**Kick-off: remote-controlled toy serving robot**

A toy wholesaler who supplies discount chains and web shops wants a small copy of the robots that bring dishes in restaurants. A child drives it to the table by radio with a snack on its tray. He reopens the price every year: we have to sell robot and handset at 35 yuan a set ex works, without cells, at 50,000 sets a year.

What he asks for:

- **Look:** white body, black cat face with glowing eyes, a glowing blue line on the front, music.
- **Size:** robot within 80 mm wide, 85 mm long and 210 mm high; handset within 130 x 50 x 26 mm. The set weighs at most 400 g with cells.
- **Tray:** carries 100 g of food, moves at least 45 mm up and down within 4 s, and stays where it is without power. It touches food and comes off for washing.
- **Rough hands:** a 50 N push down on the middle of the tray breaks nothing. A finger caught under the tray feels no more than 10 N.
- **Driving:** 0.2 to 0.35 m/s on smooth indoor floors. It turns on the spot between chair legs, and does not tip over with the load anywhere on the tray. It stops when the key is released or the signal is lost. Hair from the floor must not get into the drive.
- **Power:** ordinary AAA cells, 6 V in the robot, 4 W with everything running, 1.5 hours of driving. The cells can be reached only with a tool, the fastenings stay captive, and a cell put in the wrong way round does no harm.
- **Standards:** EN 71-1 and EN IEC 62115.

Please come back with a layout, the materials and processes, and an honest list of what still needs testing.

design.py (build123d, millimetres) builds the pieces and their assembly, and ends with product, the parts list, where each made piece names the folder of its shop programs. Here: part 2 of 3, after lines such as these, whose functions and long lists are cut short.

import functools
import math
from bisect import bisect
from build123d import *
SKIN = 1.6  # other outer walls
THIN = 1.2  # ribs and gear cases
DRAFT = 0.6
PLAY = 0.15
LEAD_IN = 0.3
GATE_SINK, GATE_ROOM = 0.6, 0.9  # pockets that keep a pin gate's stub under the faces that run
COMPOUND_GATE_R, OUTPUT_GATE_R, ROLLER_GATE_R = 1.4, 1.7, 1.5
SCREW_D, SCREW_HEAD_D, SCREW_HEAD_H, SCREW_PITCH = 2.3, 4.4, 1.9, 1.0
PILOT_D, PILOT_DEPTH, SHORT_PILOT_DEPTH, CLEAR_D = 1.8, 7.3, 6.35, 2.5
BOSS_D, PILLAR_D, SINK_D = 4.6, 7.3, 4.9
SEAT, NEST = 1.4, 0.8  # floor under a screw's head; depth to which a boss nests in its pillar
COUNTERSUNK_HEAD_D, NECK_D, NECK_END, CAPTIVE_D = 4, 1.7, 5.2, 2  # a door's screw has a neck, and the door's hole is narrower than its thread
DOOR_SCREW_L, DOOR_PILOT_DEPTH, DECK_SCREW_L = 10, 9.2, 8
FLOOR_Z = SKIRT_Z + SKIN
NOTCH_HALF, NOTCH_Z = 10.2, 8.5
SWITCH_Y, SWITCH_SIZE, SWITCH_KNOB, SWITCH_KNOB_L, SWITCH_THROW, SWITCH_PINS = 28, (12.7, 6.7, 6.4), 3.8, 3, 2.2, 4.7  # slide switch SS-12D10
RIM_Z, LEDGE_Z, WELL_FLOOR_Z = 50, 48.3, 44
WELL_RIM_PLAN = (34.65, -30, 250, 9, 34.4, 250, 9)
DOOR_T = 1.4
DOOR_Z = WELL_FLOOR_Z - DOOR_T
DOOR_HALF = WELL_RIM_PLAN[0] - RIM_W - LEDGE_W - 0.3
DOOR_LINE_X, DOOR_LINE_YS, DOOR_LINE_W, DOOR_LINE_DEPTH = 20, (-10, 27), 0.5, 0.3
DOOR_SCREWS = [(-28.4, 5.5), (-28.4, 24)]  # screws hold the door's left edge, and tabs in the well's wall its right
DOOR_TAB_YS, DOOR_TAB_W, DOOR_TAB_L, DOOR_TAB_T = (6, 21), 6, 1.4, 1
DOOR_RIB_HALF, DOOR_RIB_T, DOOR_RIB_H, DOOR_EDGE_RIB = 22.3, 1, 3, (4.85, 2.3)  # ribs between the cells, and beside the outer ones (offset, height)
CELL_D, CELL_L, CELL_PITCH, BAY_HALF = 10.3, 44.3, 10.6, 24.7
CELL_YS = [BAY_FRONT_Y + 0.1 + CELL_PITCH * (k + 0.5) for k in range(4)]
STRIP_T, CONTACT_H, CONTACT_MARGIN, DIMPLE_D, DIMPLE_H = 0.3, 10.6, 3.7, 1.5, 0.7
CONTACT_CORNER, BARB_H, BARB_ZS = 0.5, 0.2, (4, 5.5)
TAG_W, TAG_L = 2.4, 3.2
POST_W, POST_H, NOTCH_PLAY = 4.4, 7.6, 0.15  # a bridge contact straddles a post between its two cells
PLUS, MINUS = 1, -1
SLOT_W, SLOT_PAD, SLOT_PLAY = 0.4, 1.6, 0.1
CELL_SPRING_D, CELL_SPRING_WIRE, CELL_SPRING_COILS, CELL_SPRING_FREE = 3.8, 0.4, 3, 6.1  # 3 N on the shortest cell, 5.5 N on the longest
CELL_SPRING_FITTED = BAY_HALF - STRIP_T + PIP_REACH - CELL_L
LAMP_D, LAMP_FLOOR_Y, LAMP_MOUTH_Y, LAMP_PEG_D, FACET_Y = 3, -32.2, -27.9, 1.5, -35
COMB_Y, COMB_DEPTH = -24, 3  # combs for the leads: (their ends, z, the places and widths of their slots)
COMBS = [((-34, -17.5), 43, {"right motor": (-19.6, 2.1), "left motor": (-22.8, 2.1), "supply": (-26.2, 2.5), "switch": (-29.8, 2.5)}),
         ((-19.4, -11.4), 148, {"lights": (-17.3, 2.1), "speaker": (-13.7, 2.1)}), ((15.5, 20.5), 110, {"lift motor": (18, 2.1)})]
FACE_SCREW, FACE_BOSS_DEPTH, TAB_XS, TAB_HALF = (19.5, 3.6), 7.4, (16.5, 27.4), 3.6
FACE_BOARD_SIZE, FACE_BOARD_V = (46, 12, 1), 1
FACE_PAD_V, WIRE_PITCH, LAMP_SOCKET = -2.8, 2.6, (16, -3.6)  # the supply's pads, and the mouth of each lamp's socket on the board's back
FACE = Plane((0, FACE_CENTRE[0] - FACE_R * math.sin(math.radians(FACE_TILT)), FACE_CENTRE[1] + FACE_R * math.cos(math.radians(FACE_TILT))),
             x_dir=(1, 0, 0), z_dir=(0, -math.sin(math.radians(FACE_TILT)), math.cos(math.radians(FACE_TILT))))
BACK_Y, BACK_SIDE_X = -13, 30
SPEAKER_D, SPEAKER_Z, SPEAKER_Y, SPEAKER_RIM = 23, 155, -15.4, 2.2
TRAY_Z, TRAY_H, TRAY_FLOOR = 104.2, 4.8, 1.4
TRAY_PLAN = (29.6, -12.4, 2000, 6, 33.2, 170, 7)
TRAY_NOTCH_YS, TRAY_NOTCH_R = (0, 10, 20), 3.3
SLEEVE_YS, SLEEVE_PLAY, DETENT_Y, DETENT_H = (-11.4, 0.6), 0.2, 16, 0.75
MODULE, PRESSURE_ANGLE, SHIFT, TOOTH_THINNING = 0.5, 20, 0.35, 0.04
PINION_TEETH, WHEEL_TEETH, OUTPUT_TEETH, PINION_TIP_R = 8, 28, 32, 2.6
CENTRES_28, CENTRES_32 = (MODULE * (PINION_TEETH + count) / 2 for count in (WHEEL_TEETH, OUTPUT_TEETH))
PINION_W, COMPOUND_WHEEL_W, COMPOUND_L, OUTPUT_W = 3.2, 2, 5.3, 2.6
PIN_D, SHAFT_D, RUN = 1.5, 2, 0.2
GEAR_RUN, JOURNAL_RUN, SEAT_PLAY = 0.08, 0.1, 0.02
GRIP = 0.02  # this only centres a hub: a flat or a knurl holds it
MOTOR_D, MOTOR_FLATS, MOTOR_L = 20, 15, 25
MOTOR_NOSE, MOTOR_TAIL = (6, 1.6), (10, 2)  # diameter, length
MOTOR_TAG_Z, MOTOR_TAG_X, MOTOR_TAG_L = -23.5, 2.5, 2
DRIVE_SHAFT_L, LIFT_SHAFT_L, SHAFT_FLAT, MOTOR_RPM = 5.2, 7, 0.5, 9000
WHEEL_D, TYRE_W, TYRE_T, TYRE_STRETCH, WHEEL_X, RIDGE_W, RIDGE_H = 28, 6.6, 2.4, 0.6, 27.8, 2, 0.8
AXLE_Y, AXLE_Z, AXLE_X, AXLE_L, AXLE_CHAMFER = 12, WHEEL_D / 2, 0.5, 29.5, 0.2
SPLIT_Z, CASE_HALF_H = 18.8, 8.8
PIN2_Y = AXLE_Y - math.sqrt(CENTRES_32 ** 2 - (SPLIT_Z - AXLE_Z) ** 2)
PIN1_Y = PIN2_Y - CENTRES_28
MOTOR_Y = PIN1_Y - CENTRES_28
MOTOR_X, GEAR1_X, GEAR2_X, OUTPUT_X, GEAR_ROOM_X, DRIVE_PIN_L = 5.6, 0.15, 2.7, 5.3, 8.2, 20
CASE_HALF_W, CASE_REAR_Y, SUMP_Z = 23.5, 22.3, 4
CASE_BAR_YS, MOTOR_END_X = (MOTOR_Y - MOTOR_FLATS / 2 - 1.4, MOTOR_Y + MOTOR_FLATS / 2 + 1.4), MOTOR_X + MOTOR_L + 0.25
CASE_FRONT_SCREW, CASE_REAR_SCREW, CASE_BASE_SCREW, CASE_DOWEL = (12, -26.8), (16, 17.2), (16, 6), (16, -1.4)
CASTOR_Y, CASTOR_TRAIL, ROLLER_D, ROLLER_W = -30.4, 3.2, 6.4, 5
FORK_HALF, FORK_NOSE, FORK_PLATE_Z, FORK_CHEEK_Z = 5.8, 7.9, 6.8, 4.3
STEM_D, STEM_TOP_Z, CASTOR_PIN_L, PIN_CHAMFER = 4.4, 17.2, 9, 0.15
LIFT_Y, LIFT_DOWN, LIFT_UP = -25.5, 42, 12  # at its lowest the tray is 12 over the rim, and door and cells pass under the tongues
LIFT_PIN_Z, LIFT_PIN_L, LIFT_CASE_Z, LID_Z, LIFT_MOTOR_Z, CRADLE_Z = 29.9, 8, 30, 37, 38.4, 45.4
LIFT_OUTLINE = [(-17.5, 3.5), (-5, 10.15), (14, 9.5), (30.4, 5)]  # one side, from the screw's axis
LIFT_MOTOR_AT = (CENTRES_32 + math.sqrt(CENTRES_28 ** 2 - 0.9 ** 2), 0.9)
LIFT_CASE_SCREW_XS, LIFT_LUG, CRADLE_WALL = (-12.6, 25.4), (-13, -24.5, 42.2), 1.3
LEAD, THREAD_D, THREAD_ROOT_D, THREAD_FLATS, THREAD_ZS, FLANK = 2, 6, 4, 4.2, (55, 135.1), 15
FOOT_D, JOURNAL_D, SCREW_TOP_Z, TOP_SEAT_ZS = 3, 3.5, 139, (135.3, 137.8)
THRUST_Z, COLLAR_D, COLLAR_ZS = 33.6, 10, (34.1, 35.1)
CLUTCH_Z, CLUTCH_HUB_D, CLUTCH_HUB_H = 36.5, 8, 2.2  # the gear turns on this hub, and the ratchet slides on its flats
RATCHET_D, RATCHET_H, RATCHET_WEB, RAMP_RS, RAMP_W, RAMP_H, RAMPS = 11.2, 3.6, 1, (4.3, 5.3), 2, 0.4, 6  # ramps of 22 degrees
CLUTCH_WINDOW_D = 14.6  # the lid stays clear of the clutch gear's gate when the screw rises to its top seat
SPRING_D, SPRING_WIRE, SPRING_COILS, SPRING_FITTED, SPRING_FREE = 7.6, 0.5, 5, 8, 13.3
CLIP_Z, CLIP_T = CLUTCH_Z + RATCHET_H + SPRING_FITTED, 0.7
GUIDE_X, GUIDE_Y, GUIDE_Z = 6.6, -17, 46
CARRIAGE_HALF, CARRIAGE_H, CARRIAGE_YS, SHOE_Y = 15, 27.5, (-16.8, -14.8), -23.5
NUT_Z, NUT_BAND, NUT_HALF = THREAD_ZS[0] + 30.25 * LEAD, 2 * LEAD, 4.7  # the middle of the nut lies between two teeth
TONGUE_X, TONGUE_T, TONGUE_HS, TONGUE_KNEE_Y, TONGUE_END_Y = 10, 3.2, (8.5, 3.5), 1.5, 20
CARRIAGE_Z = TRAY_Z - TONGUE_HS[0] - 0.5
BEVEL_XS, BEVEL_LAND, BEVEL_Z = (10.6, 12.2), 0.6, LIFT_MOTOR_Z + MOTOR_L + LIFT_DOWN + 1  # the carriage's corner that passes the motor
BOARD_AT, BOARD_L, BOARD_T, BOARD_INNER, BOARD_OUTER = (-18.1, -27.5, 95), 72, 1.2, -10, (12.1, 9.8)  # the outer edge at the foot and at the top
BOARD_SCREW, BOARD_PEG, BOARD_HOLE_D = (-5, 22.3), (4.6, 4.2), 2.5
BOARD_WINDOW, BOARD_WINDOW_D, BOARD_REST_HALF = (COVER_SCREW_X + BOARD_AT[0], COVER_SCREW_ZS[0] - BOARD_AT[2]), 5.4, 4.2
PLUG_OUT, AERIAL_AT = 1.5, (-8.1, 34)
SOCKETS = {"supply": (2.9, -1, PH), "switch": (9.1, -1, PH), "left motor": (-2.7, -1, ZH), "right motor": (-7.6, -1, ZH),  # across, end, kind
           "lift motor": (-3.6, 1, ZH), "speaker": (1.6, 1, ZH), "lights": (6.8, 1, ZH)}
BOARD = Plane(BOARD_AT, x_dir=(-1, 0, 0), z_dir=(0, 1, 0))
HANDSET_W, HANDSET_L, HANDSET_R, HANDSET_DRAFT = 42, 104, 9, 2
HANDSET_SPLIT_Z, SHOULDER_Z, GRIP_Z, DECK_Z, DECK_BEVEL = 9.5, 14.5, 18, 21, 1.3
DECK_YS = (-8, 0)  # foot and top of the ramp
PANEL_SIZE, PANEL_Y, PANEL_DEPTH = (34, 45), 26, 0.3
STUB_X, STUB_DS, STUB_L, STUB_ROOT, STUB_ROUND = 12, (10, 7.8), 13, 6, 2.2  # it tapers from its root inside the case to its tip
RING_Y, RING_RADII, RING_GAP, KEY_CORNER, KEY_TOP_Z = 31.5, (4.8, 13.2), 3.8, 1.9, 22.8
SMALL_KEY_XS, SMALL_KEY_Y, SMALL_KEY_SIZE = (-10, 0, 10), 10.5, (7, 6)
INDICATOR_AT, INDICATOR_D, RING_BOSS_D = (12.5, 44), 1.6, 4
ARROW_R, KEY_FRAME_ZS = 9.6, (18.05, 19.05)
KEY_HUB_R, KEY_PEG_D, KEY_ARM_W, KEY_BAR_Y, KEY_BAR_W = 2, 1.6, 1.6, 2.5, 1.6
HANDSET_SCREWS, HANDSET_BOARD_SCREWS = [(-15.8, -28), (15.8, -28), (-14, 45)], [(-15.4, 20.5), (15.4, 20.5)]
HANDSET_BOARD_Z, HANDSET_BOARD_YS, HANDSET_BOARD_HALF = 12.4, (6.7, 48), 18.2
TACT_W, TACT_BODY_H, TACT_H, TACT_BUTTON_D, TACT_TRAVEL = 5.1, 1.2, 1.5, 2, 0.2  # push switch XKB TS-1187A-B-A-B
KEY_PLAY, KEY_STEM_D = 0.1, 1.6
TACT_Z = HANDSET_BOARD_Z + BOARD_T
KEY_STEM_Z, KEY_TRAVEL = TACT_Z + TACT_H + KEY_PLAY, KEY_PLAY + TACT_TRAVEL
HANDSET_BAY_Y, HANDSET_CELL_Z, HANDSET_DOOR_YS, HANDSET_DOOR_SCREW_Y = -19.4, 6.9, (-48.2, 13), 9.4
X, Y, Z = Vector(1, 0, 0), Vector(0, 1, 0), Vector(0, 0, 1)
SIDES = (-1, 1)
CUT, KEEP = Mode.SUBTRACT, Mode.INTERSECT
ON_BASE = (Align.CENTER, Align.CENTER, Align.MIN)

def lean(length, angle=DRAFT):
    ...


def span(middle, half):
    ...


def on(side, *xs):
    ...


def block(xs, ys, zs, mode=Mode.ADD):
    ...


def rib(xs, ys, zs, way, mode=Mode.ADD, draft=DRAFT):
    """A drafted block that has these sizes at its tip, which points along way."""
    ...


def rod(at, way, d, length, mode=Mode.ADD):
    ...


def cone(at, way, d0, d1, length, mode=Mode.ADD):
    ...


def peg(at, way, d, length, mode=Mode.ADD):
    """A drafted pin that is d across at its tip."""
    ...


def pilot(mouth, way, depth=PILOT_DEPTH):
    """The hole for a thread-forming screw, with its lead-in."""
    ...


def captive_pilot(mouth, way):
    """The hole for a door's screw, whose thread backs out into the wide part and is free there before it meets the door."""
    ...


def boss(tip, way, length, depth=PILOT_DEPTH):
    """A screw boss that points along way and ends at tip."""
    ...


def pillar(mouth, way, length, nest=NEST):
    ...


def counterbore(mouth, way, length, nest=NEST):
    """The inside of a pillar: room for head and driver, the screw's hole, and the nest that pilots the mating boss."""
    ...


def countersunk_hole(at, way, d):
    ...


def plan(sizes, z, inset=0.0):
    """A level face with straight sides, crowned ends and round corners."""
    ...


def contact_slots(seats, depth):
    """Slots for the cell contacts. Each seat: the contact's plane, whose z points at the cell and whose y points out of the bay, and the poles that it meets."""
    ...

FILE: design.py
def make_cell_door():
    """The floor of the well."""
    with BuildPart() as part:
        extrude(plan(WELL_RIM_PLAN, DOOR_Z, WELL_RIM_PLAN[0] - DOOR_HALF), DOOR_T)
        block((-40, 40), (-40, BACK_Y + 0.3), (DOOR_Z, WELL_FLOOR_Z), CUT)
        for y in DOOR_TAB_YS:
            block((DOOR_HALF, DOOR_HALF + DOOR_TAB_L), span(y, DOOR_TAB_W / 2), (DOOR_Z, DOOR_Z + DOOR_TAB_T))
        chamfer(part.edges().group_by(Axis.X)[-1].group_by(Axis.Z)[-1], LEAD_IN)
        beside, low = DOOR_EDGE_RIB
        for y, height in ((CELL_YS[0] - beside, low), *((y + CELL_PITCH / 2, DOOR_RIB_H) for y in CELL_YS[:-1]), (CELL_YS[-1] + beside, low)):
            rib(span(0, DOOR_RIB_HALF), span(y, DOOR_RIB_T / 2), (DOOR_Z - height, DOOR_Z), -Z)
        line = (WELL_FLOOR_Z - DOOR_LINE_DEPTH, WELL_FLOOR_Z)
        block(span(0, DOOR_LINE_X + DOOR_LINE_W / 2), span(DOOR_LINE_YS[1], DOOR_LINE_W / 2), line, CUT)
        for s in SIDES:
            block(span(s * DOOR_LINE_X, DOOR_LINE_W / 2), DOOR_LINE_YS, line, CUT)
        for x, y in DOOR_SCREWS:
            countersunk_hole((x, y, WELL_FLOOR_Z), -Z, CAPTIVE_D)
    return part.part


def tongue_section(x, y, play=0.0):
    """A tongue of the carriage, cut across at its end, or at a y up to its knee."""
    less = lean(y - CARRIAGE_YS[1]) - play
    height, half = TONGUE_HS[0] - less if y <= TONGUE_KNEE_Y else TONGUE_HS[1], TONGUE_T / 2 - less
    return Face(Wire.make_polygon([(x - half, y, TRAY_Z), (x + half, y, TRAY_Z), (x + half, y, TRAY_Z - height), (x - half, y, TRAY_Z - height)]))


def make_tray():
    def outline(z, inset):
        with BuildSketch(Plane.XY.offset(z)) as sketch:
            add(plan(TRAY_PLAN, 0, inset))
            with Locations(*((s * (TRAY_PLAN[0] - 0.2), y) for s in SIDES for y in TRAY_NOTCH_YS)):
                Circle(TRAY_NOTCH_R + inset, mode=CUT)
        return sketch.sketch

    with BuildPart() as part:
        extrude(outline(TRAY_Z + TRAY_H, 0), TRAY_H, dir=-Z, taper=1)
        fillet(part.edges().group_by(Axis.Z)[0], 0.5)
        with BuildPart(mode=CUT) as hollow:
            extrude(outline(TRAY_Z + TRAY_H, 1.1), TRAY_H - TRAY_FLOOR, dir=-Z, taper=1)
            fillet(hollow.edges().group_by(Axis.Z)[0], 0.6)
        for s in SIDES:  # sleeves and detents for the tongues
            rib(span(s * TONGUE_X, TONGUE_T / 2 + THIN), SLEEVE_YS, (TRAY_Z - TONGUE_HS[0] - THIN, TRAY_Z), -Z)
            loft([tongue_section(s * TONGUE_X, y, SLEEVE_PLAY) for y in (SLEEVE_YS[0] - 0.5, SLEEVE_YS[1] + 0.5)], mode=CUT)
            detent(s * TONGUE_X, 0, Mode.ADD)
    return part.part


def detent(x, play, mode):
    """The tray clicks in over the ramp, and is lifted at its tip to come off."""
    with BuildSketch(Plane.YZ.offset(x)) as bump:
        low = TRAY_Z - DETENT_H - play / 2
        Polygon((DETENT_Y - 2 - play, TRAY_Z), (DETENT_Y - 0.5 - play, low), (DETENT_Y + play, low), (DETENT_Y + play, TRAY_Z), align=None)
    extrude(bump.sketch, TONGUE_T / 2 + play, both=True, mode=mode)


# ======== Gears
def teeth(count, z):
    """The section of an involute spur gear, with a tooth on +x. Pinions are shifted out and wheels in by the same amount."""
    alpha, shift = math.radians(PRESSURE_ANGLE), SHIFT if count == PINION_TEETH else -SHIFT
    pitch = MODULE * count / 2
    base, root = pitch * math.cos(alpha), pitch - MODULE * (1.25 - shift)
    tip, start = PINION_TIP_R if count == PINION_TEETH else pitch + MODULE * (1 + shift), max(base, root)
    half = (MODULE * (math.pi / 2 + 2 * shift * math.tan(alpha)) - TOOTH_THINNING) / (2 * pitch) + math.tan(alpha) - alpha

    def flank(r, tooth, side):
        roll = math.acos(min(base / r, 1))
        a = 2 * math.pi * tooth / count + side * (half - math.tan(roll) + roll)
        return Vector(r * math.cos(a), r * math.sin(a), z)

    edges = []
    for k in range(count):
        for side in SIDES:
            edges.append(Edge.make_three_point_arc(*(flank(r, k, side) for r in (start, 0.55 * start + 0.45 * tip, tip))))
            if root < base:
                edges.append(Edge.make_line(flank(root, k, side), flank(base, k, side)))
        edges += [Edge.make_line(flank(tip, k, -1), flank(tip, k, 1)), Edge.make_line(flank(root, k, 1), flank(root, k + 1, -1))]
    return Face(Wire(edges))


def bore(d, z0, z1, lead_in=0.2):
    rod((0, 0, z0), Z, d, z1 - z0, CUT)
    for z, way in ((z0, Z), (z1, -Z)):
        cone((0, 0, z), way, d + 2 * lead_in, d, lead_in, CUT)


def gate_pocket(r, z, way):
    """Sinks a quarter of the thrust face at z; the pin gate lies on the pocket's floor, at r on +x."""
    with BuildSketch(Plane.XY.offset(z)) as pocket:
        Circle(r + GATE_ROOM)
        Rectangle(2 * r, 2 * r, rotation=-45, align=Align.MIN, mode=KEEP)
    extrude(pocket.sketch, GATE_SINK, dir=way, mode=CUT)


def make_pinion():
    with BuildPart() as part:
        extrude(teeth(PINION_TEETH, 0), PINION_W, dir=Z)
        with BuildSketch():  # the motor's flat drives it, and it has no room to come off
            Circle((SHAFT_D - GRIP) / 2)
            split(bisect_by=Plane.YZ.offset(SHAFT_FLAT), keep=Keep.BOTTOM)
        extrude(amount=PINION_W, mode=CUT)
        ends = part.faces().filter_by(Plane.XY)
        chamfer([edge for face in ends for edge in face.inner_wires()[0].edges()], 0.15)
    return part.part


def make_compound_gear():
    with BuildPart() as part:
        extrude(teeth(WHEEL_TEETH, 0.2), COMPOUND_WHEEL_W - 0.2, dir=Z)
        extrude(teeth(PINION_TEETH, COMPOUND_WHEEL_W), COMPOUND_L - COMPOUND_WHEEL_W, dir=Z)
        rod((0, 0, 0), Z, 3.6, 0.2)
        bore(PIN_D + GEAR_RUN, 0, COMPOUND_L, 0.15)
        gate_pocket(COMPOUND_GATE_R, 0, Z)
    return part.part


def make_output_gear():
    hub = OUTPUT_X - GEAR2_X
    with BuildPart() as part:
        extrude(teeth(OUTPUT_TEETH, 0), OUTPUT_W, dir=Z)
        cone((0, 0, 0), Z, 11.6, 11, 1, CUT)
        peg((0, 0, 1.2), -Z, 4.4, hub + 1.2)
        rod((0, 0, OUTPUT_W), Z, 4.4, 0.15)
        bore(SHAFT_D - GRIP, -hub, OUTPUT_W + 0.15)
        gate_pocket(OUTPUT_GATE_R, OUTPUT_W + 0.15, -Z)
    return part.part


def meshing(driver_angle, driver_teeth, count, way):
    """The angle at which a gear meshes with its driver, from which it lies at the angle way."""
    return way + 180 + 180 / count - (driver_angle - way) * driver_teeth / count


# ======== Wheel drive
def drive_prism(half, way, depth):
    with BuildPart(mode=Mode.PRIVATE) as part:
        with BuildSketch(Plane.XY.offset(SPLIT_Z)):
            Polygon(*half, *((-x, y) for x, y in half[::-1]), align=None)
        extrude(amount=depth, dir=way, taper=DRAFT)
    return part.part


def drive_body(way):
    (front, bar), end = CASE_BAR_YS, MOTOR_END_X + 1.3
    return drive_prism([(end, front), (end, bar), (CASE_HALF_W, bar), (CASE_HALF_W, CASE_REAR_Y)], way, CASE_HALF_H)


def split_seat(x, y, way, d, length):
    """A round seat along way that the gearbox's split halves, with a lead-in at each lip."""
    plane = Plane((x, y, SPLIT_Z), x_dir=Y, z_dir=way)
    with BuildSketch(plane) as section:
        Circle((d + SEAT_PLAY) / 2)
        RegularPolygon(d / 2 + LEAD_IN, 4)
    extrude(section.sketch, length, mode=CUT)


def drive_case_half(way):
    """What both halves of the gearbox share; way points from the split to the half's floor."""
    def zs(a, b):
        return SPLIT_Z + way.Z * a, SPLIT_Z + way.Z * b

    front, deep = CASE_BAR_YS[0], CASE_HALF_H - THIN
    end, nose, rear = MOTOR_END_X, MOTOR_X - MOTOR_NOSE[1] + 0.1, CASE_REAR_Y - 1.3
    gears = [(nose, front + 1.3), (nose, PIN1_Y - 3), (MOTOR_X + 0.6, PIN1_Y - 3), (MOTOR_X, PIN1_Y - 1), (MOTOR_X, PIN1_Y + 1.6),
             (GEAR_ROOM_X, PIN1_Y + 1.6), (GEAR_ROOM_X, rear)]
    add(drive_body(way))
    add(drive_prism(gears, way, deep), mode=CUT)
    for s in SIDES:
        rib(on(s, GEAR_ROOM_X + THIN, CASE_HALF_W - 1.4), (PIN1_Y + 1.2, rear - 0.1), zs(0, deep), way, CUT)
        # the motor's cradle: it is gripped by its two bosses and kept from turning by its flats
        rib(on(s, MOTOR_X, end), span(MOTOR_Y, MOTOR_FLATS / 2 + 0.1), zs(0, 6.5), way, CUT)
        with BuildSketch(Plane((s * MOTOR_X, MOTOR_Y, SPLIT_Z), x_dir=Y, z_dir=s * X)) as can:
            Circle(MOTOR_D / 2 + 0.1)
            Rectangle(MOTOR_FLATS, MOTOR_D + 1, mode=KEEP)
            Rectangle(10.4, MOTOR_D + 1)
        extrude(can.sketch, end - MOTOR_X, mode=CUT)
        split_seat(s * MOTOR_X, MOTOR_Y, -s * X, MOTOR_NOSE[0], 2)
        split_seat(s * end, MOTOR_Y, s * X, MOTOR_TAIL[0], 2)
        rib(on(s, MOTOR_X - MOTOR_TAG_Z - 1.6, end - 0.2), (front - 1, front + 2), zs(0, MOTOR_TAG_X + 1.5), way, CUT)
        # seats for the pins, and the rib that spaces the gears
        for y in (PIN1_Y + 0.3, PIN2_Y):
            rib(on(s, GEAR_ROOM_X + 0.5, DRIVE_PIN_L / 2 + THIN), span(y, 1.7), zs(deep + 0.2, 0), -way)
        rib(on(s, 1.3, GEAR2_X - 0.3), (PIN2_Y + 2, rear + 0.5), zs(deep + 0.2, 0), -way)
        rib(on(s, CASE_HALF_W - 2.6, CASE_HALF_W - 0.6), span(AXLE_Y, 2.6), zs(deep + 0.2, 0), -way)
    for y in (PIN1_Y, PIN2_Y):
        split_seat(-DRIVE_PIN_L / 2 - RUN, y, X, PIN_D, DRIVE_PIN_L + 2 * RUN)
    return front, deep, rear


def make_drive_case():
    bottom, slot = SPLIT_Z - CASE_HALF_H, (SHAFT_D + JOURNAL_RUN) / 2
    with BuildPart() as part:
        front, deep, rear = drive_case_half(-Z)
        # the sump under the output gears
        floor, inner = SPLIT_Z - deep, GEAR2_X - 0.2
        loft([Plane((0, AXLE_Y, z)) * Face.make_rect(w, l) for z, w, l in ((bottom, 2 * (GEAR_ROOM_X + THIN), 19.6), (SUMP_Z, 2 * GEAR_ROOM_X + 2.1, 9.4))])
        for s in SIDES:
            loft([Plane((s * (inner + GEAR_ROOM_X - 0.1) / 2, AXLE_Y, z)) * Face.make_rect(GEAR_ROOM_X - 0.1 - inner - less, l)
                  for z, less, l in ((floor, 0, 17.8), (SUMP_Z + THIN, 0.14, 8.6))], mode=CUT)
        loft([Plane((0, AXLE_Y, z)) * Face.make_rect(w, l) for z, w, l in ((floor, 2.3, 17.8), (SUMP_Z + THIN, 2.1, 8.6))], mode=CUT)
        for s in SIDES:
            rib(on(s, 0.2, CASE_HALF_W + 1), span(AXLE_Y, slot), (AXLE_Z, SPLIT_Z), -Z, CUT)
            x, y = s * CASE_FRONT_SCREW[0], CASE_FRONT_SCREW[1]
            rib(span(x, 1.3), (y, front + 0.5), (bottom + 0.4, SPLIT_Z), -Z)
            peg((x, y, SPLIT_Z), -Z, BOSS_D, CASE_HALF_H - 0.2)
            pilot((x, y, SPLIT_Z), -Z)
            boss((s * CASE_REAR_SCREW[0], CASE_REAR_SCREW[1], SPLIT_Z), Z, deep + 0.3, deep + 0.2)
            peg((s * CASE_BASE_SCREW[0], CASE_BASE_SCREW[1], floor - 0.2), Z, BOSS_D, PILOT_DEPTH)
            pilot((s * CASE_BASE_SCREW[0], CASE_BASE_SCREW[1], bottom), Z)
            peg((s * CASE_DOWEL[0], CASE_DOWEL[1], floor - 0.2), Z, 4.2, deep + 0.2)
            rod((s * CASE_DOWEL[0], CASE_DOWEL[1], SPLIT_Z), -Z, 2.1, 6, CUT)
            # a finger that keeps the power switch in its pocket
            rib(span(s * SWITCH_PINS / 2, THIN / 2), (CASE_REAR_Y - 0.6, SWITCH_Y + 0.5), (FLOOR_Z + SWITCH_SIZE[2] + PLAY, SPLIT_Z), -Z)
        rod((-CASE_HALF_W - 1, AXLE_Y, AXLE_Z), X, 2 * slot, 2 * CASE_HALF_W + 2, CUT)
        with BuildSketch(Plane((0, AXLE_Y, SPLIT_Z), x_dir=Y, z_dir=X)):
            RegularPolygon(slot + LEAD_IN, 4)
        extrude(amount=CASE_HALF_W + 1, both=True, mode=CUT)
    return part.part


def make_drive_lid():
    with BuildPart() as part:
        front, deep, rear = drive_case_half(Z)
        for s in SIDES:
            # prongs that close the axle's slots
            for xs in ((1.35, GEAR2_X - 0.35), (GEAR_ROOM_X + 0.1, GEAR_ROOM_X + THIN), (CASE_HALF_W - 2.5, CASE_HALF_W - 0.1)):
                rib(on(s, *xs), span(AXLE_Y, SHAFT_D / 2 - 0.05), (AXLE_Z + (SHAFT_D + JOURNAL_RUN) / 2, SPLIT_Z), -Z)
            x, y = s * CASE_FRONT_SCREW[0], CASE_FRONT_SCREW[1]
            block(span(x, 2.6), (y, front + 0.5), (SPLIT_Z, SPLIT_Z + SEAT))
            rod((x, y, SPLIT_Z), Z, 5.2, SEAT)
            rod((x, y, SPLIT_Z), Z, CLEAR_D, SEAT, CUT)
            x, y = s * CASE_REAR_SCREW[0], CASE_REAR_SCREW[1]
            peg((x, y, SPLIT_Z + deep + 0.2), -Z, BOSS_D + 0.2, deep + 0.2)
            peg((x, y, SPLIT_Z + CASE_HALF_H), -Z, CLEAR_D, CASE_HALF_H, CUT)
            x, y = s * CASE_DOWEL[0], CASE_DOWEL[1]
            peg((x, y, SPLIT_Z + deep + 0.2), -Z, 2.8, deep + 0.2)
            cone((x, y, SPLIT_Z), -Z, 2, 1.8, 2.5)
    return part.part


def make_axle():
    """Its knurls under gear and hub are rolled to 2.2 across and drawn plain"""
    with BuildPart() as part:
        rod((0, 0, 0), Z, SHAFT_D, AXLE_L)
        chamfer(part.edges().filter_by(GeomType.CIRCLE), AXLE_CHAMFER)
    return part.part


def make_hub():
    seat, w, web, nave = WHEEL_D / 2 - TYRE_T, TYRE_W / 2, 0.7, WHEEL_X - CASE_HALF_W - 0.3
    with BuildPart() as part:
        with BuildSketch(Plane.XZ):
            half = [(2.3, web), (seat - 1.3, web), (seat - 1.2, w), (seat - 0.05, w), (seat, RIDGE_W / 2), (seat + RIDGE_H, RIDGE_W / 2 - 0.4)]
            Polygon((0, -nave), (2.25, -nave), *((r, -z) for r, z in half), *half[::-1], (2.25, w), (0, w), align=None)
        revolve(axis=Axis.Z)
        bore(SHAFT_D - GRIP, -nave, w, 0.3)
    return part.part


def make_tyre():
    seat, w = WHEEL_D / 2 - TYRE_T - TYRE_STRETCH / 2, TYRE_W / 2
    with BuildPart() as part:
        with BuildSketch(Plane.XZ) as section:
            half = [(seat + RIDGE_H, RIDGE_W / 2 - 0.4), (seat, RIDGE_W / 2), (seat - 0.05, w), (WHEEL_D / 2, w)]
            Polygon(*((r, -z) for r, z in half), *half[::-1], align=None)
            fillet(section.vertices().group_by(Axis.X)[-1], 1)
        revolve(axis=Axis.Z)
    return part.part


# ======== Castor, about its swivel axis, with the floor at z = 0
def make_castor_fork():
    top, gap = NOTCH_Z - 0.3, ROLLER_W / 2 + 0.2
    with BuildPart() as part:
        with BuildSketch(Plane.XY.offset(top)) as body:
            with Locations((0, (3.6 - FORK_NOSE) / 2)):
                RectangleRounded(2 * FORK_HALF, FORK_NOSE + 3.6, 2.4)
        extrude(amount=FORK_CHEEK_Z - top, taper=1)
        fillet(part.edges().group_by(Axis.Z)[0], 1.4)
        for s in SIDES:
            with BuildSketch(Plane.YZ.offset(s * gap)):
                with Locations((-CASTOR_TRAIL, ROLLER_D / 2)):
                    Circle(1.9)
                    Rectangle(3.8, 2, align=(Align.CENTER, Align.MIN))
            extrude(amount=s * (CASTOR_PIN_L / 2 - gap))
        rib(span(0, gap - 0.03), span(-CASTOR_TRAIL, ROLLER_D / 2 + 0.25), (FORK_CHEEK_Z - 0.2, FORK_PLATE_Z), Z, CUT)
        rod((-FORK_HALF, -CASTOR_TRAIL, ROLLER_D / 2), X, PIN_D - GRIP, 2 * FORK_HALF, CUT)
        rod((0, 0, top), Z, STEM_D + 2, NOTCH_Z - top)
        peg((0, 0, NOTCH_Z), Z, STEM_D - 0.1, STEM_TOP_Z - NOTCH_Z)
        pilot((0, 0, STEM_TOP_Z), -Z, 8.2)
    return part.part


def make_castor_pin():
    """Its knurl in one cheek is rolled to 1.7 across and drawn plain"""
    with BuildPart() as part:
        rod((0, 0, 0), Z, PIN_D, CASTOR_PIN_L)
        chamfer(part.edges().filter_by(GeomType.CIRCLE), PIN_CHAMFER)
    return part.part


def make_roller():
    with BuildPart() as part:
        Cylinder(ROLLER_D / 2, ROLLER_W)
        fillet(part.edges().filter_by(GeomType.CIRCLE), 0.6)
        bore(PIN_D + RUN, -ROLLER_W / 2, ROLLER_W / 2)
        gate_pocket(ROLLER_GATE_R, ROLLER_W / 2, -Z)
    return part.part


# ======== Lift, about the screw's axis except for the carriage, with the floor at z = 0
def lift_outline(z, inset=0.0):
    with BuildSketch(Plane.XY.offset(z)) as sketch:
        Polygon(*((x, -y) for x, y in LIFT_OUTLINE), *LIFT_OUTLINE[::-1], align=None)
        fillet(sketch.vertices(), 3)
        if inset:
            offset(amount=-inset)
    return sketch.sketch


def make_lift_case():
    floor = LIFT_CASE_Z + THIN
    with BuildPart() as part:
        extrude(lift_outline(LID_Z), LID_Z - LIFT_CASE_Z, dir=-Z, taper=DRAFT)
        extrude(lift_outline(LID_Z, 1.1), LID_Z - floor, dir=-Z, taper=DRAFT, mode=CUT)
        peg((0, 0, floor), Z, 5.1, THRUST_Z - floor)
        rod((0, 0, LIFT_CASE_Z), -Z, 7, 0.1)  # the screw's thrust goes through this foot into the shelf
        bore(FOOT_D + JOURNAL_RUN, LIFT_CASE_Z - 0.1, THRUST_Z)
        rod((CENTRES_32, 0, floor), Z, 3.6, 0.15)
        rod((CENTRES_32, 0, floor), -Z, 3.4, floor - LIFT_PIN_Z + 0.8)
        rod((CENTRES_32, 0, LIFT_PIN_Z), Z, PIN_D + SEAT_PLAY, 3, CUT)
        cone((CENTRES_32, 0, floor + 0.15), -Z, PIN_D + 2 * LEAD_IN, PIN_D, LEAD_IN, CUT)
        for x in LIFT_CASE_SCREW_XS:
            rod((x, 0, floor), Z, BOSS_D + 2.2, NEST)
            cone((x, 0, floor), Z, BOSS_D + 0.25, BOSS_D + 0.45, NEST, CUT)
            rod((x, 0, LIFT_CASE_Z), Z, CLEAR_D, THIN, CUT)
    return part.part


def can_section(plane, more):
    with BuildSketch(plane) as sketch:
        Circle(MOTOR_D / 2 + more)
        Rectangle(MOTOR_D + 5, MOTOR_FLATS + 2 * more, mode=KEEP)
    return sketch.sketch


def make_lift_lid():
    def cradle(z, more):
        return can_section(Plane((*LIFT_MOTOR_AT, z)), more)

    x, y, z = LIFT_LUG[0], LIFT_LUG[1] - LIFT_Y, LIFT_LUG[2]
    with BuildPart() as part:
        extrude(lift_outline(LID_Z), LIFT_MOTOR_Z - LID_Z, taper=1)
        extrude(cradle(LID_Z, CRADLE_WALL), CRADLE_Z - LID_Z, taper=DRAFT)
        # the motor is centred by its nose, keyed by its flats and kept down by a stop in the front shell
        extrude(cradle(CRADLE_Z, RUN), CRADLE_Z - LIFT_MOTOR_Z, dir=-Z, taper=DRAFT, mode=CUT)
        rod((*LIFT_MOTOR_AT, LID_Z), Z, MOTOR_NOSE[0] + SEAT_PLAY, 2, CUT)
        cone((*LIFT_MOTOR_AT, LIFT_MOTOR_Z), -Z, MOTOR_NOSE[0] + 2 * LEAD_IN, MOTOR_NOSE[0], LEAD_IN, CUT)
        rod((0, 0, LID_Z), Z, CLUTCH_WINDOW_D, 2, CUT)
        rod((CENTRES_32, 0, LID_Z), Z, PIN_D + SEAT_PLAY, LIFT_MOTOR_Z - LID_Z, CUT)
        cone((CENTRES_32, 0, LID_Z), Z, PIN_D + 2 * LEAD_IN, PIN_D, LEAD_IN, CUT)
        for sx in LIFT_CASE_SCREW_XS:
            boss((sx, 0, LIFT_CASE_Z + THIN), -Z, LID_Z - LIFT_CASE_Z - THIN, SHORT_PILOT_DEPTH)
        # the lug that is screwed to the front shell
        rib(span(x, 3.2), (y + 0.07, y + SEAT - 0.07), (LIFT_MOTOR_Z, z + 2.6), Z)
        rod((x, y - 1, z), Y, CLEAR_D, 4, CUT)
        block(span(x, CLEAR_D / 2), (y - 1, y + 3), (z, z + 3), CUT)
    return part.part


def thread_turn(width, r0, r1, z):
    """One right-handed turn of a trapezoid ridge that begins on +x at z; width(r) is its size along the axis."""
    section = Face(Wire.make_polygon([(r, 0, z + s * width(r) / 2) for r, s in ((r0, -1), (r1, -1), (r1, 1), (r0, 1))]))
    return Solid.sweep(section, Wire([Edge.make_helix(LEAD, LEAD, r0, (0, 0, z))]), is_frenet=True)


def groove_width(r):
    return LEAD / 2 + 2 * lean(r - (THREAD_D + THREAD_ROOT_D) / 4, FLANK)


def make_lift_screw():
    turn = thread_turn(groove_width, THREAD_ROOT_D / 2, THREAD_D / 2 + 0.2, THREAD_ZS[0])
    with BuildPart() as part:
        rod((0, 0, CLUTCH_Z), Z, THREAD_D, THREAD_ZS[1] - CLUTCH_Z)
        rod((0, 0, CLUTCH_Z), Z, CLUTCH_HUB_D, CLUTCH_HUB_H - LEAD_IN)
        cone((0, 0, CLUTCH_Z + CLUTCH_HUB_H), -Z, CLUTCH_HUB_D - 2 * LEAD_IN, CLUTCH_HUB_D, LEAD_IN)
        block(span(0, THREAD_FLATS / 2), (-5, 5), (CLUTCH_Z, SCREW_TOP_Z), KEEP)  # the flats drive the ratchet and let the thread leave its mould
        block((-5, 5), (-5, -JOURNAL_D / 2 - 0.05), (THREAD_ZS[1] - 0.6, THREAD_ZS[1]), CUT)  # the thread ends on a whole tooth
        add([turn.moved(Location((0, 0, z))) for z in range(0, int(THREAD_ZS[1]) - THREAD_ZS[0] + 1, LEAD)], mode=CUT)
        rod((0, 0, CLIP_Z - RUN), Z, THREAD_D + 1, CLIP_T + RUN, CUT)  # groove for a DIN 6799 clip, size 4
        rod((0, 0, CLIP_Z - RUN), Z, 4, CLIP_T + RUN)
        rod((0, 0, COLLAR_ZS[1]), Z, CLUTCH_HUB_D, CLUTCH_Z - COLLAR_ZS[1])
        rod((0, 0, COLLAR_ZS[0]), Z, COLLAR_D, COLLAR_ZS[1] - COLLAR_ZS[0])
        for z, way, d, length in ((COLLAR_ZS[0], -Z, FOOT_D, COLLAR_ZS[0] - LIFT_CASE_Z - 0.4), (THREAD_ZS[1], Z, JOURNAL_D, SCREW_TOP_Z - THREAD_ZS[1])):
            rod((0, 0, z), way, d, length - 0.3)
            cone(Vector(0, 0, z) + way * (length - 0.3), way, d, d - 0.6, 0.3)
    return part.part


def ramps(r0, r1, mode):
    """The clutch's face teeth, pointing down."""
    with BuildSketch(Plane.YZ.offset(r0)) as tooth:
        Polygon((-RAMP_W / 2, CLUTCH_Z), (0, CLUTCH_Z - RAMP_H), (RAMP_W / 2, CLUTCH_Z), align=None)
    ridge = Solid.extrude(tooth.sketch.face(), X * (r1 - r0))
    with PolarLocations(0, RAMPS):
        add(ridge, mode=mode)


def make_clutch_gear():
    with BuildPart() as part:
        extrude(teeth(OUTPUT_TEETH, CLUTCH_Z - OUTPUT_W), OUTPUT_W, dir=Z)
        cone((0, 0, CLUTCH_Z - OUTPUT_W), Z, 11.6, 11.2, COLLAR_ZS[1] - CLUTCH_Z + OUTPUT_W, CUT)
        rod((0, 0, COLLAR_ZS[1]), Z, CLUTCH_HUB_D + JOURNAL_RUN, OUTPUT_W, CUT)
        ramps(CLUTCH_HUB_D / 2 - 0.5, RAMP_RS[1] + 0.35, CUT)
    return part.part


def make_ratchet():
    with BuildPart() as part:
        rod((0, 0, CLUTCH_Z), Z, RATCHET_D, RATCHET_H)
        ramps(*RAMP_RS, Mode.ADD)
        with BuildSketch(Plane.XY.offset(CLUTCH_Z)):
            Circle((CLUTCH_HUB_D + RUN) / 2)
            Rectangle(THREAD_FLATS + RUN, RATCHET_D, mode=KEEP)
        extrude(amount=RATCHET_H - RATCHET_WEB, mode=CUT)
        rod((0, 0, CLUTCH_Z + RATCHET_H), -Z, THREAD_D + RUN, RATCHET_WEB, CUT)  # the web round this hole is the spring's seat
    return part.part


def coil_spring(d, wire_d, length):
    with BuildPart() as part:
        rod((0, 0, 0), Z, d, length)
        rod((0, 0, 0), Z, d - 2 * wire_d, length, CUT)
    return part.part


def make_clutch_spring():
    return coil_spring(SPRING_D, SPRING_WIRE, SPRING_FITTED)


def nut_window():
    with BuildPart(mode=Mode.PRIVATE) as part:
        rib(span(0, THREAD_D / 2 + 0.3), (LIFT_Y - 0.8, CARRIAGE_YS[1]), span(NUT_Z, (NUT_BAND + LEAD) / 2), -Y)
    return part.part

def make_carriage():
    front, back = CARRIAGE_YS
    top, reach = CARRIAGE_Z + CARRIAGE_H, 1.5 * NUT_BAND + LEAD / 2
    first = NUT_Z - 4.75 * LEAD
    ridge = thread_turn(lambda r: LEAD - groove_width(r) + 0.24, THREAD_ROOT_D / 2, THREAD_D / 2 + PLAY, first)
    with BuildPart() as part:
        block(span(0, CARRIAGE_HALF), CARRIAGE_YS, (CARRIAGE_Z, top))
        fillet(part.edges().filter_by(Axis.Y), 1)
        with BuildSketch(Plane.XY.offset(CARRIAGE_Z)):  # room for the motor's can and tags
            Polygon((BEVEL_XS[0], front), (CARRIAGE_HALF, front), (CARRIAGE_HALF, back), (BEVEL_XS[1], back), (BEVEL_XS[1], back - BEVEL_LAND), align=None)
        extrude(amount=BEVEL_Z - CARRIAGE_Z, mode=CUT)
        # the nut: three half shells, rear, front, rear, so that it leaves a plain mould
        rib(span(0, NUT_HALF), (LIFT_Y - 4.5, front), span(NUT_Z, reach), -Y)
        add(nut_window(), mode=CUT)
        for s in SIDES:
            rib(span(0, THREAD_D / 2 + 0.3), (LIFT_Y - 5, LIFT_Y + 0.8), (NUT_Z + s * NUT_BAND / 2, NUT_Z + s * (reach + 1)), Y, CUT)
        add([ridge.moved(Location((0, LIFT_Y, LEAD * k))) for k in range(9)], mode=CUT)
        rod((0, LIFT_Y, NUT_Z - reach - 1), Z, THREAD_ROOT_D + 2 * PLAY, 2 * reach + 2, CUT)
        for s in SIDES:
            rib(on(s, NUT_HALF - 0.1, GUIDE_X - 0.3), (SHOE_Y, front), (CARRIAGE_Z + 0.2, top - 0.4), -Y)  # shoes
            loft([tongue_section(s * TONGUE_X, y) for y in (back, TONGUE_KNEE_Y, TONGUE_END_Y)], ruled=True)
            detent(s * TONGUE_X, 0.2, CUT)
        chamfer(part.edges().group_by(Axis.Y)[-1].filter_by(Axis.X), 0.7)
    return part.part


# ======== Cell contacts: the plate lies on z = 0. A dimple meets a cell's pip, or centres the spring for its minus
def pole_xs(cells):
    return [CELL_PITCH * (k - (cells - 1) / 2) for k in range(cells)]


def contact_half(cells):
    return CONTACT_MARGIN + (cells - 1) * CELL_PITCH / 2


def make_contact(cells):
    half = contact_half(cells)
    with BuildPart() as part:
        with BuildSketch() as plate:
            Polygon((-half, 0), (half, 0), (half, CONTACT_H), (-half, CONTACT_H), align=None)
            fillet(plate.vertices(), CONTACT_CORNER)
            Polygon((-half, BARB_ZS[0]), (half, BARB_ZS[0]), (half + BARB_H, BARB_ZS[1]), (-half - BARB_H, BARB_ZS[1]), align=None)  # barbs that bite into the slot's ends
            if cells == 1:
                Rectangle(TAG_W, TAG_L, align=(Align.CENTER, Align.MAX))
            else:
                RectangleRounded(POST_W + 2 * NOTCH_PLAY, 2 * (POST_H + NOTCH_PLAY), CONTACT_CORNER / 2, mode=CUT)
        extrude(amount=STRIP_T)
        for x in pole_xs(cells):
            for z, mode in ((STRIP_T, Mode.ADD), (0, CUT)):
                cone((x, CELL_D / 2, z), Z, DIMPLE_D + 2 * DIMPLE_H, DIMPLE_D, DIMPLE_H, mode)
    return part.part


def make_bridge_contact():
    return make_contact(2)


def make_end_contact():
    return make_contact(1)


def make_cell_spring():
    return coil_spring(CELL_SPRING_D, CELL_SPRING_WIRE, CELL_SPRING_FITTED)


# ======== Boards, bare
def centred(w, l):
    return [(-w / 2, -l / 2), (w / 2, -l / 2), (w / 2, l / 2), (-w / 2, l / 2)]


MAIN_BOARD_OUTLINE = [(BOARD_INNER, -BOARD_L / 2), (BOARD_OUTER[0], -BOARD_L / 2), (BOARD_OUTER[1], BOARD_L / 2), (BOARD_INNER, BOARD_L / 2)]
FACE_BOARD_OUTLINE = centred(*FACE_BOARD_SIZE[:2])
FACE_BOARD_HOLES = [(s * FACE_SCREW[0], FACE_SCREW[1] - FACE_BOARD_V) for s in SIDES]
HANDSET_BOARD_OUTLINE = [(-HANDSET_BOARD_HALF, HANDSET_BOARD_YS[0]), (HANDSET_BOARD_HALF, HANDSET_BOARD_YS[0]), (HANDSET_BOARD_HALF, 44), (14.2, HANDSET_BOARD_YS[1]),
                         (-7, HANDSET_BOARD_YS[1]), (-HANDSET_BOARD_HALF, 36.8)]


def bare_board(outline, holes, thickness):
    with BuildPart() as part:
        with BuildSketch():
            Polygon(*outline, align=None)
            with Locations(*holes):
                Circle(BOARD_HOLE_D / 2, mode=CUT)
        extrude(amount=thickness)
    return part.part


def make_main_board():
    with BuildPart() as part:
        add(bare_board(MAIN_BOARD_OUTLINE, (BOARD_SCREW, BOARD_PEG), BOARD_T))
        rod((*BOARD_WINDOW, 0), Z, BOARD_WINDOW_D, BOARD_T, CUT)
    return part.part


def make_face_board():
    return bare_board(FACE_BOARD_OUTLINE, FACE_BOARD_HOLES, FACE_BOARD_SIZE[2])


def make_handset_board():
    return bare_board(HANDSET_BOARD_OUTLINE, HANDSET_BOARD_SCREWS, BOARD_T)


# ======== Handset
def handset_level(z, inset=0.0, start=-HANDSET_L / 2):
    inset += lean(abs(z - HANDSET_SPLIT_Z), HANDSET_DRAFT)
    with BuildSketch(Plane((0, (start + HANDSET_L / 2) / 2, z))) as sketch:
        RectangleRounded(HANDSET_W - 2 * inset, HANDSET_L / 2 - start - 2 * inset, HANDSET_R - inset)
    return sketch.sketch


def stub(way, inset=0.0):
    """The half of the aerial stub that lies toward way."""
    with BuildPart() as part:
        with BuildSketch(Plane((STUB_X, HANDSET_L / 2, HANDSET_SPLIT_Z))) as section:
            root, tip = (d / 2 - inset for d in STUB_DS)
            Polygon((0, -STUB_ROOT), (root, -STUB_ROOT), (tip, STUB_L - inset), (0, STUB_L - inset), align=None)
            fillet(section.vertices().group_by(Axis.Y)[-1].sort_by(Axis.X)[-1], STUB_ROUND - inset)
        revolve(axis=Axis((STUB_X, 0, HANDSET_SPLIT_Z), Y * -way.Z), revolution_arc=180)
    return part.part


def arrow_outlines(plane, grow):
    with BuildSketch(plane) as keys:
        Circle(RING_RADII[1] + grow)
        Circle(RING_RADII[0] - grow, mode=CUT)
        for angle in (0, 90):
            Rectangle(3 * RING_RADII[1], RING_GAP - 2 * grow, rotation=angle, mode=CUT)
        fillet(keys.vertices(), KEY_CORNER + grow)
    return keys.sketch


def small_outlines(plane, grow):
    with BuildSketch(plane) as keys:
        with Locations(*((x, SMALL_KEY_Y) for x in SMALL_KEY_XS)):
            RectangleRounded(*(size + 2 * grow for size in SMALL_KEY_SIZE), KEY_CORNER + grow)
    return keys.sketch


RING = Location((0, RING_Y, 0), 45)
KEY_PLACES = [(0, RING_Y + ARROW_R), (0, RING_Y - ARROW_R), (-ARROW_R, RING_Y), (ARROW_R, RING_Y), *((x, SMALL_KEY_Y) for x in SMALL_KEY_XS)]
BAR_PEGS = [(s * SMALL_KEY_XS[-1] / 2, KEY_BAR_Y + 1.4) for s in SIDES]


def make_handset_front():
    ceiling, board_top = DECK_Z - PANEL_DEPTH - SKIN, TACT_Z
    with BuildPart() as part:
        loft([handset_level(HANDSET_SPLIT_Z), handset_level(SHOULDER_Z), handset_level(GRIP_Z, 3)], ruled=True)
        loft([handset_level(SHOULDER_Z, 0, DECK_YS[0]), handset_level(DECK_Z - DECK_BEVEL, 0, DECK_YS[1] - 1), handset_level(DECK_Z, DECK_BEVEL, DECK_YS[1] - 1)], ruled=True)
        add(stub(Z))
        loft([handset_level(HANDSET_SPLIT_Z, SKIN), handset_level(SHOULDER_Z - 0.6, SKIN), handset_level(GRIP_Z - SKIN, SKIN + 2.2)], ruled=True, mode=CUT)
        loft([handset_level(SHOULDER_Z - 0.6, SKIN, DECK_YS[0]), handset_level(ceiling, SKIN, DECK_YS[1] - 0.5)], ruled=True, mode=CUT)
        add(stub(Z, SKIN), mode=CUT)
        with BuildSketch(Plane((0, PANEL_Y, DECK_Z))):
            RectangleRounded(*PANEL_SIZE, 5.5)
        extrude(amount=-PANEL_DEPTH, mode=CUT)
        cone((0, RING_Y, DECK_Z - PANEL_DEPTH), Z, RING_BOSS_D, RING_BOSS_D - 2 * PANEL_DEPTH, PANEL_DEPTH)
        for outlines, place in ((arrow_outlines, RING), (small_outlines, Location())):
            extrude(outlines(Plane(place).offset(ceiling), 0.3), DECK_Z - ceiling, mode=CUT)
        rod((*INDICATOR_AT, ceiling), Z, INDICATOR_D, DECK_Z - ceiling, CUT)
        for x, y in HANDSET_SCREWS:
            length = (ceiling + 0.2 if y > 0 else GRIP_Z - 1) - HANDSET_SPLIT_Z
            boss((x, y, HANDSET_SPLIT_Z), -Z, length, max(length - 0.6, PILOT_DEPTH))
        for x, y in HANDSET_BOARD_SCREWS:
            boss((x, y, board_top), -Z, ceiling + 0.2 - board_top, SHORT_PILOT_DEPTH)
        for x, y in ((0, RING_Y), *BAR_PEGS):
            rod((x, y, ceiling), -Z, KEY_PEG_D, 1.6)
    return part.part


def key_caps(outlines, stems):
    """Hollow keys, each with a stem that presses its switch."""
    low, under = KEY_FRAME_ZS[0], KEY_TOP_Z - THIN
    with BuildPart(mode=Mode.PRIVATE) as caps:
        extrude(outlines(Plane.XY.offset(KEY_TOP_Z), -0.08), KEY_TOP_Z - low, dir=-Z, taper=-1)
        chamfer(caps.edges().group_by(Axis.Z)[-1], 0.4)
    add(caps.part)
    extrude(outlines(Plane.XY.offset(under), -1.15), under - low, dir=-Z, taper=-1, mode=CUT)
    for x, y in stems:
        peg((x, y, under), -Z, KEY_STEM_D, under - KEY_STEM_Z)


def make_arrow_keys():
    """Four keys on the springy arms of one hub"""
    low, high = KEY_FRAME_ZS
    with BuildPart() as part:
        with BuildSketch(Plane.XY.offset(low)):
            Circle(KEY_HUB_R)
            for angle in (45, 135):
                Rectangle(2 * RING_RADII[0] + 1, KEY_ARM_W, rotation=angle)
            Circle((KEY_PEG_D + RUN) / 2, mode=CUT)
        extrude(amount=high - low)
        key_caps(arrow_outlines, [(sx * ARROW_R / math.sqrt(2), sy * ARROW_R / math.sqrt(2)) for sx in SIDES for sy in SIDES])
    return part.part


def make_small_keys():
    """Three keys on the springy arms of one bar"""
    low, high = KEY_FRAME_ZS
    with BuildPart() as part:
        with BuildSketch(Plane.XY.offset(low)):
            with Locations((0, KEY_BAR_Y)):
                Rectangle(2 * SMALL_KEY_XS[-1] + KEY_ARM_W, KEY_BAR_W)
            with Locations(*((x, KEY_BAR_Y) for x in SMALL_KEY_XS)):
                Rectangle(KEY_ARM_W, SMALL_KEY_Y - SMALL_KEY_SIZE[1] / 2 - KEY_BAR_Y + 0.5, align=(Align.CENTER, Align.MIN))
            with Locations(*BAR_PEGS):
                Circle(KEY_HUB_R)
                Circle((KEY_PEG_D + RUN) / 2, mode=CUT)
        extrude(amount=high - low)
        key_caps(small_outlines, [(x, SMALL_KEY_Y) for x in SMALL_KEY_XS])
    return part.part


def handset_seats():
    z = HANDSET_CELL_Z + CELL_D / 2
    places = [(0, -1, (PLUS, MINUS)), (-CELL_PITCH / 2, 1, (MINUS,)), (CELL_PITCH / 2, 1, (PLUS,))]
    return [(Plane((x, HANDSET_BAY_Y + s * BAY_HALF, z), x_dir=-s * X, z_dir=-s * Y), poles) for x, s, poles in places]


def handset_door_sketch(z, grow):
    with BuildSketch(Plane((0, sum(HANDSET_DOOR_YS) / 2, z))) as sketch:
        RectangleRounded(2 * (CELL_PITCH + THIN + grow), HANDSET_DOOR_YS[1] - HANDSET_DOOR_YS[0] + 2 * grow, 1.5 + grow)
    return sketch.sketch


def make_handset_back():
    """The back with the cell bay"""
    roof, wide = HANDSET_CELL_Z + CELL_D / 2, CELL_PITCH + 0.1
    with BuildPart() as part:
        loft([handset_level(0, 1), handset_level(1), handset_level(HANDSET_SPLIT_Z)], ruled=True)
        add(stub(-Z))
        loft([handset_level(SKIN, SKIN), handset_level(HANDSET_SPLIT_Z, SKIN)], ruled=True, mode=CUT)
        add(stub(-Z, SKIN), mode=CUT)
        block(span(0, wide + 2.5), (HANDSET_DOOR_YS[0] - 2.4, HANDSET_DOOR_YS[1] + 1.4), (SKIN, 2 * DOOR_T))
        block((-4.3, 4.3), (HANDSET_DOOR_YS[0] - 1.5, HANDSET_BAY_Y - BAY_HALF - 1.35), (SKIN, 2 * DOOR_T), CUT)
        rib(span(0, wide + THIN), span(HANDSET_BAY_Y, BAY_HALF + THIN), (SKIN, roof + THIN), Z)
        peg((0, HANDSET_DOOR_SCREW_Y, SKIN), Z, BOSS_D, DOOR_PILOT_DEPTH + 0.9)
        rib(span(0, 1.2), (HANDSET_BAY_Y + BAY_HALF + 0.5, HANDSET_DOOR_SCREW_Y), (SKIN, DOOR_PILOT_DEPTH + 0.3), Z)
        for x, y in HANDSET_SCREWS:
            pillar((x, y, 1), Z, HANDSET_SPLIT_Z - 1, 0)
            rod((x, y, HANDSET_SPLIT_Z), Z, BOSS_D + 2.1, NEST)
            if y < 0:
                rib(on(math.copysign(1, x), wide + 0.6, abs(x)), span(y, 2), (SKIN, HANDSET_SPLIT_Z - 0.3), Z)
            counterbore((x, y, 0), Z, HANDSET_SPLIT_Z)
        for y in (RING_Y, SMALL_KEY_Y + 7):  # posts that back the board where the keys push
            peg((0, y, SKIN), Z, 2.4, HANDSET_BOARD_Z - SKIN)
        extrude(handset_door_sketch(0, PLAY), DOOR_T, mode=CUT)
        block((-4.3, 4.3), (HANDSET_DOOR_YS[0] - PLAY, HANDSET_BAY_Y - BAY_HALF - 1.35), (0, SKIN + 0.1), CUT)
        rib(span(0, wide), span(HANDSET_BAY_Y, BAY_HALF - SLOT_PAD), (1, roof), Z, CUT)
        contact_slots(handset_seats(), roof - 1)
        captive_pilot((0, HANDSET_DOOR_SCREW_Y, DOOR_T), Z)
    return part.part


def make_handset_door():
    """The door of the cell bay, with a hook at one end and a screw at the other"""
    end = HANDSET_DOOR_YS[0]
    with BuildPart() as part:
        extrude(handset_door_sketch(0, 0), DOOR_T)
        block((-4, 4), (end, end + THIN), (DOOR_T, SKIN + 1.25))
        block((-4, 4), (end - 1.3, end), (SKIN + PLAY, SKIN + 1.25))
        countersunk_hole((0, HANDSET_DOOR_SCREW_Y, 0), Z, CAPTIVE_D)
    return part.part


# ======== Bought parts, to their catalogue sizes
def make_motor():
    with BuildPart() as part:
        extrude(can_section(Plane.XY, 0), -MOTOR_L)
        rod((0, 0, 0), Z, *MOTOR_NOSE)
        rod((0, 0, -MOTOR_L), -Z, *MOTOR_TAIL)
        for s in SIDES:
            block(span(s * MOTOR_TAG_X, 0.7), (-MOTOR_FLATS / 2 - MOTOR_TAG_L, -MOTOR_FLATS / 2), span(MOTOR_TAG_Z, 0.15))
        rod((0, 0, -MOTOR_L - 1), Z, SHAFT_D + 0.04, MOTOR_L + 3, CUT)
    return part.part


def make_motor_shaft(length):
    with BuildPart() as part:
        rod((0, 0, -MOTOR_L - 1), Z, SHAFT_D, MOTOR_L + 1 + length)
        chamfer(part.edges().sort_by(Axis.Z)[-1], 0.2)
        block((SHAFT_FLAT, SHAFT_D), span(0, SHAFT_D), (length - PINION_W, length), CUT)
    return part.part


def cross_recess(z):
    for w, l in ((1.2, 0.25), (0.25, 1.2)):
        block((-w, w), (-l, l), (z - 0.8, z), CUT)


def make_screw(length):
    with BuildPart() as part:
        with BuildSketch(Plane.XZ):
            Polygon((0, -length), (0.25, -length), (SCREW_D / 2, 0.8 * SCREW_D - length), (SCREW_D / 2, 0), (SCREW_HEAD_D / 2, 0), (SCREW_HEAD_D / 2, 1.1),
                    (1.45, SCREW_HEAD_H), (0, SCREW_HEAD_H), align=None)
        revolve(axis=Axis.Z)
        cross_recess(SCREW_HEAD_H)
    return part.part


def make_countersunk_screw(length, neck_d):
    with BuildPart() as part:
        with BuildSketch(Plane.XZ):
            neck = [(SCREW_D / 2, -NECK_END), (neck_d / 2, 0.2 - NECK_END)] if neck_d < SCREW_D else []
            Polygon((0, -length), (0.25, -length), (SCREW_D / 2, 0.8 * SCREW_D - length), *neck, (neck_d / 2, (neck_d - COUNTERSUNK_HEAD_D) / 2 - 0.1),
                    (COUNTERSUNK_HEAD_D / 2, -0.1), (0, -0.1), align=None)
        revolve(axis=Axis.Z)
        cross_recess(-0.1)
    return part.part


def make_pin(length):
    with BuildPart() as part:
        rod((0, 0, 0), Z, PIN_D, length)
        chamfer(part.edges().filter_by(GeomType.CIRCLE), PIN_CHAMFER)
    return part.part


def make_washer(bore_d, d, thickness):
    with BuildPart() as part:
        rod((0, 0, 0), Z, d, thickness)
        rod((0, 0, 0), Z, bore_d, thickness, CUT)
    return part.part


def make_clip():
    with BuildPart() as part:
        with BuildSketch():
            Circle(4.5)
            Circle(2, mode=CUT)
            Polygon((0, -1.65), (2, -1.65), (5, -1.2), (5, 1.2), (2, 1.65), (0, 1.65), align=None, mode=CUT)
        extrude(amount=CLIP_T)
    return part.part


def make_cell():
    with BuildPart() as part:
        rod((0, 0, 0), Z, CELL_D, CELL_L - 1.2)
        chamfer(part.edges().filter_by(GeomType.CIRCLE), 0.4)
        rod((0, 0, CELL_L - 1.2), Z, 3.7, 1.2)
    return part.part


def make_lamp():
    with BuildPart() as part:
        rod((0, 0, 0), Z, LAMP_D, 5.15)
        fillet(part.edges().sort_by(Axis.Z)[-1], 1.45)
        rod((0, 0, 0), Z, 3.8, 1)
        for s in SIDES:
            block(span(s * 1.25, 0.25), span(0, 0.25), (-4, 0))
    return part.part


def make_speaker():
    with BuildPart() as part:
        with BuildSketch(Plane.XZ):
            r = SPEAKER_D / 2
            Polygon((0, 0.5), (3, 1.2), (r - 1.2, 0.4), (r - 1.2, 0), (r, 0), (r, SPEAKER_RIM), (6, SPEAKER_RIM), (6, 4.8), (0, 4.8), align=None)
        revolve(axis=Axis.Z)
    return part.part


def make_switch():
    w, l, h = SWITCH_SIZE
    with BuildPart() as part:
        block(span(0, w / 2), span(0, l / 2), (0, h))
        block(span(0, (SWITCH_KNOB + SWITCH_THROW) / 2), span(0, SWITCH_KNOB / 2 + 0.05), (0, 0.5), CUT)
        block(span(0, (SWITCH_KNOB + SWITCH_THROW) / 2 + 1), span(0, SWITCH_KNOB / 2 + 0.85), (0.5, 2.6), CUT)
        for x in (-SWITCH_PINS, 0, SWITCH_PINS):
            block(span(x, 0.35), span(0, 0.6), (h, h + 4))
    return part.part


def make_switch_slider():
    with BuildPart() as part:
        block(span(0, SWITCH_KNOB / 2), span(0, SWITCH_KNOB / 2), (-SWITCH_KNOB_L, 0.55))
        block(span(0, SWITCH_KNOB / 2 + 1), span(0, SWITCH_KNOB / 2 + 0.8), (0.55, 2.55))
    return part.part


def make_key_switch():
    with BuildPart() as part:
        block(span(0, TACT_W / 2), span(0, TACT_W / 2), (0, TACT_BODY_H))
        with GridLocations(TACT_W + 0.4, 3.75, 2, 2):
            Box(1, 0.5, 0.2, align=ON_BASE)
        rod((0, 0, 0.4), Z, TACT_BUTTON_D + 0.1, TACT_BODY_H, CUT)
        rod((0, 0, 0.4), Z, TACT_BUTTON_D + 1.1, 0.4 + TACT_TRAVEL, CUT)
    return part.part


def make_key_button():
    with BuildPart() as part:
        rod((0, 0, 0.4 + TACT_TRAVEL), Z, TACT_BUTTON_D + 1, 0.4)
        rod((0, 0, TACT_H), -Z, TACT_BUTTON_D, 0.6)
    return part.part


def make_socket(w, l, h, pitch):
    """A side-entry socket with its plug in; the wires leave toward +y."""
    with BuildPart() as part:
        block(span(0, w / 2), (-l, -PLUG_OUT), (0, h))
        block(span(0, w / 2 - 0.3), (-PLUG_OUT, 0), (0.4, h - 0.3))
    return part.part


# ======== Places
def at(origin, z_dir=Z, x_dir=None):
    return Location(Plane(origin, x_dir=x_dir, z_dir=z_dir))


def across(side, x, y, z, angle=0.0):
    """The place of a gear or wheel whose axis points out of that side; the angle runs from +y toward +z."""
    return at((side * x, y, z), side * X, Y) * Rot(0, 0, side * angle)


def on_lift(x=0.0, y=0.0, z=0.0, angle=0.0):
    return Location((x, LIFT_Y + y, z), angle)


def face_pad(pole, behind=0.0):
    return FACE.from_local_coords((pole * WIRE_PITCH / 2, FACE_PAD_V, -FACE_BOSS_DEPTH - SEAT - FACE_BOARD_SIZE[2] - behind))


def socket_place(name):
    x, end, kind = SOCKETS[name]
    return BOARD.location * Location((x, end * (BOARD_L / 2 + PLUG_OUT), BOARD_T), 0 if end > 0 else 180)


def plug_wire(place, kind, pole, out=0.0):
    """Where a wire leaves its plug, or lies so far out from there."""
    w, l, height, pitch = kind
    return (place * Pos(pole * pitch / 2, out, height / 2)).position


def leaving(name, pole):
    return [plug_wire(socket_place(name), SOCKETS[name][2], pole, out) for out in (0, 1.5)]


def combed(name, pole, d=0.9):
    """Where a lead lies in its comb; a drop of hot glue there keeps any pull from its ends."""
    z, x = next((z, slots[name][0]) for xs, z, slots in COMBS if name in slots)
    return [(x + pole * (d + 0.05) / 2, COMB_Y - COMB_DEPTH + 1, z + dz) for dz in (1, -1)]
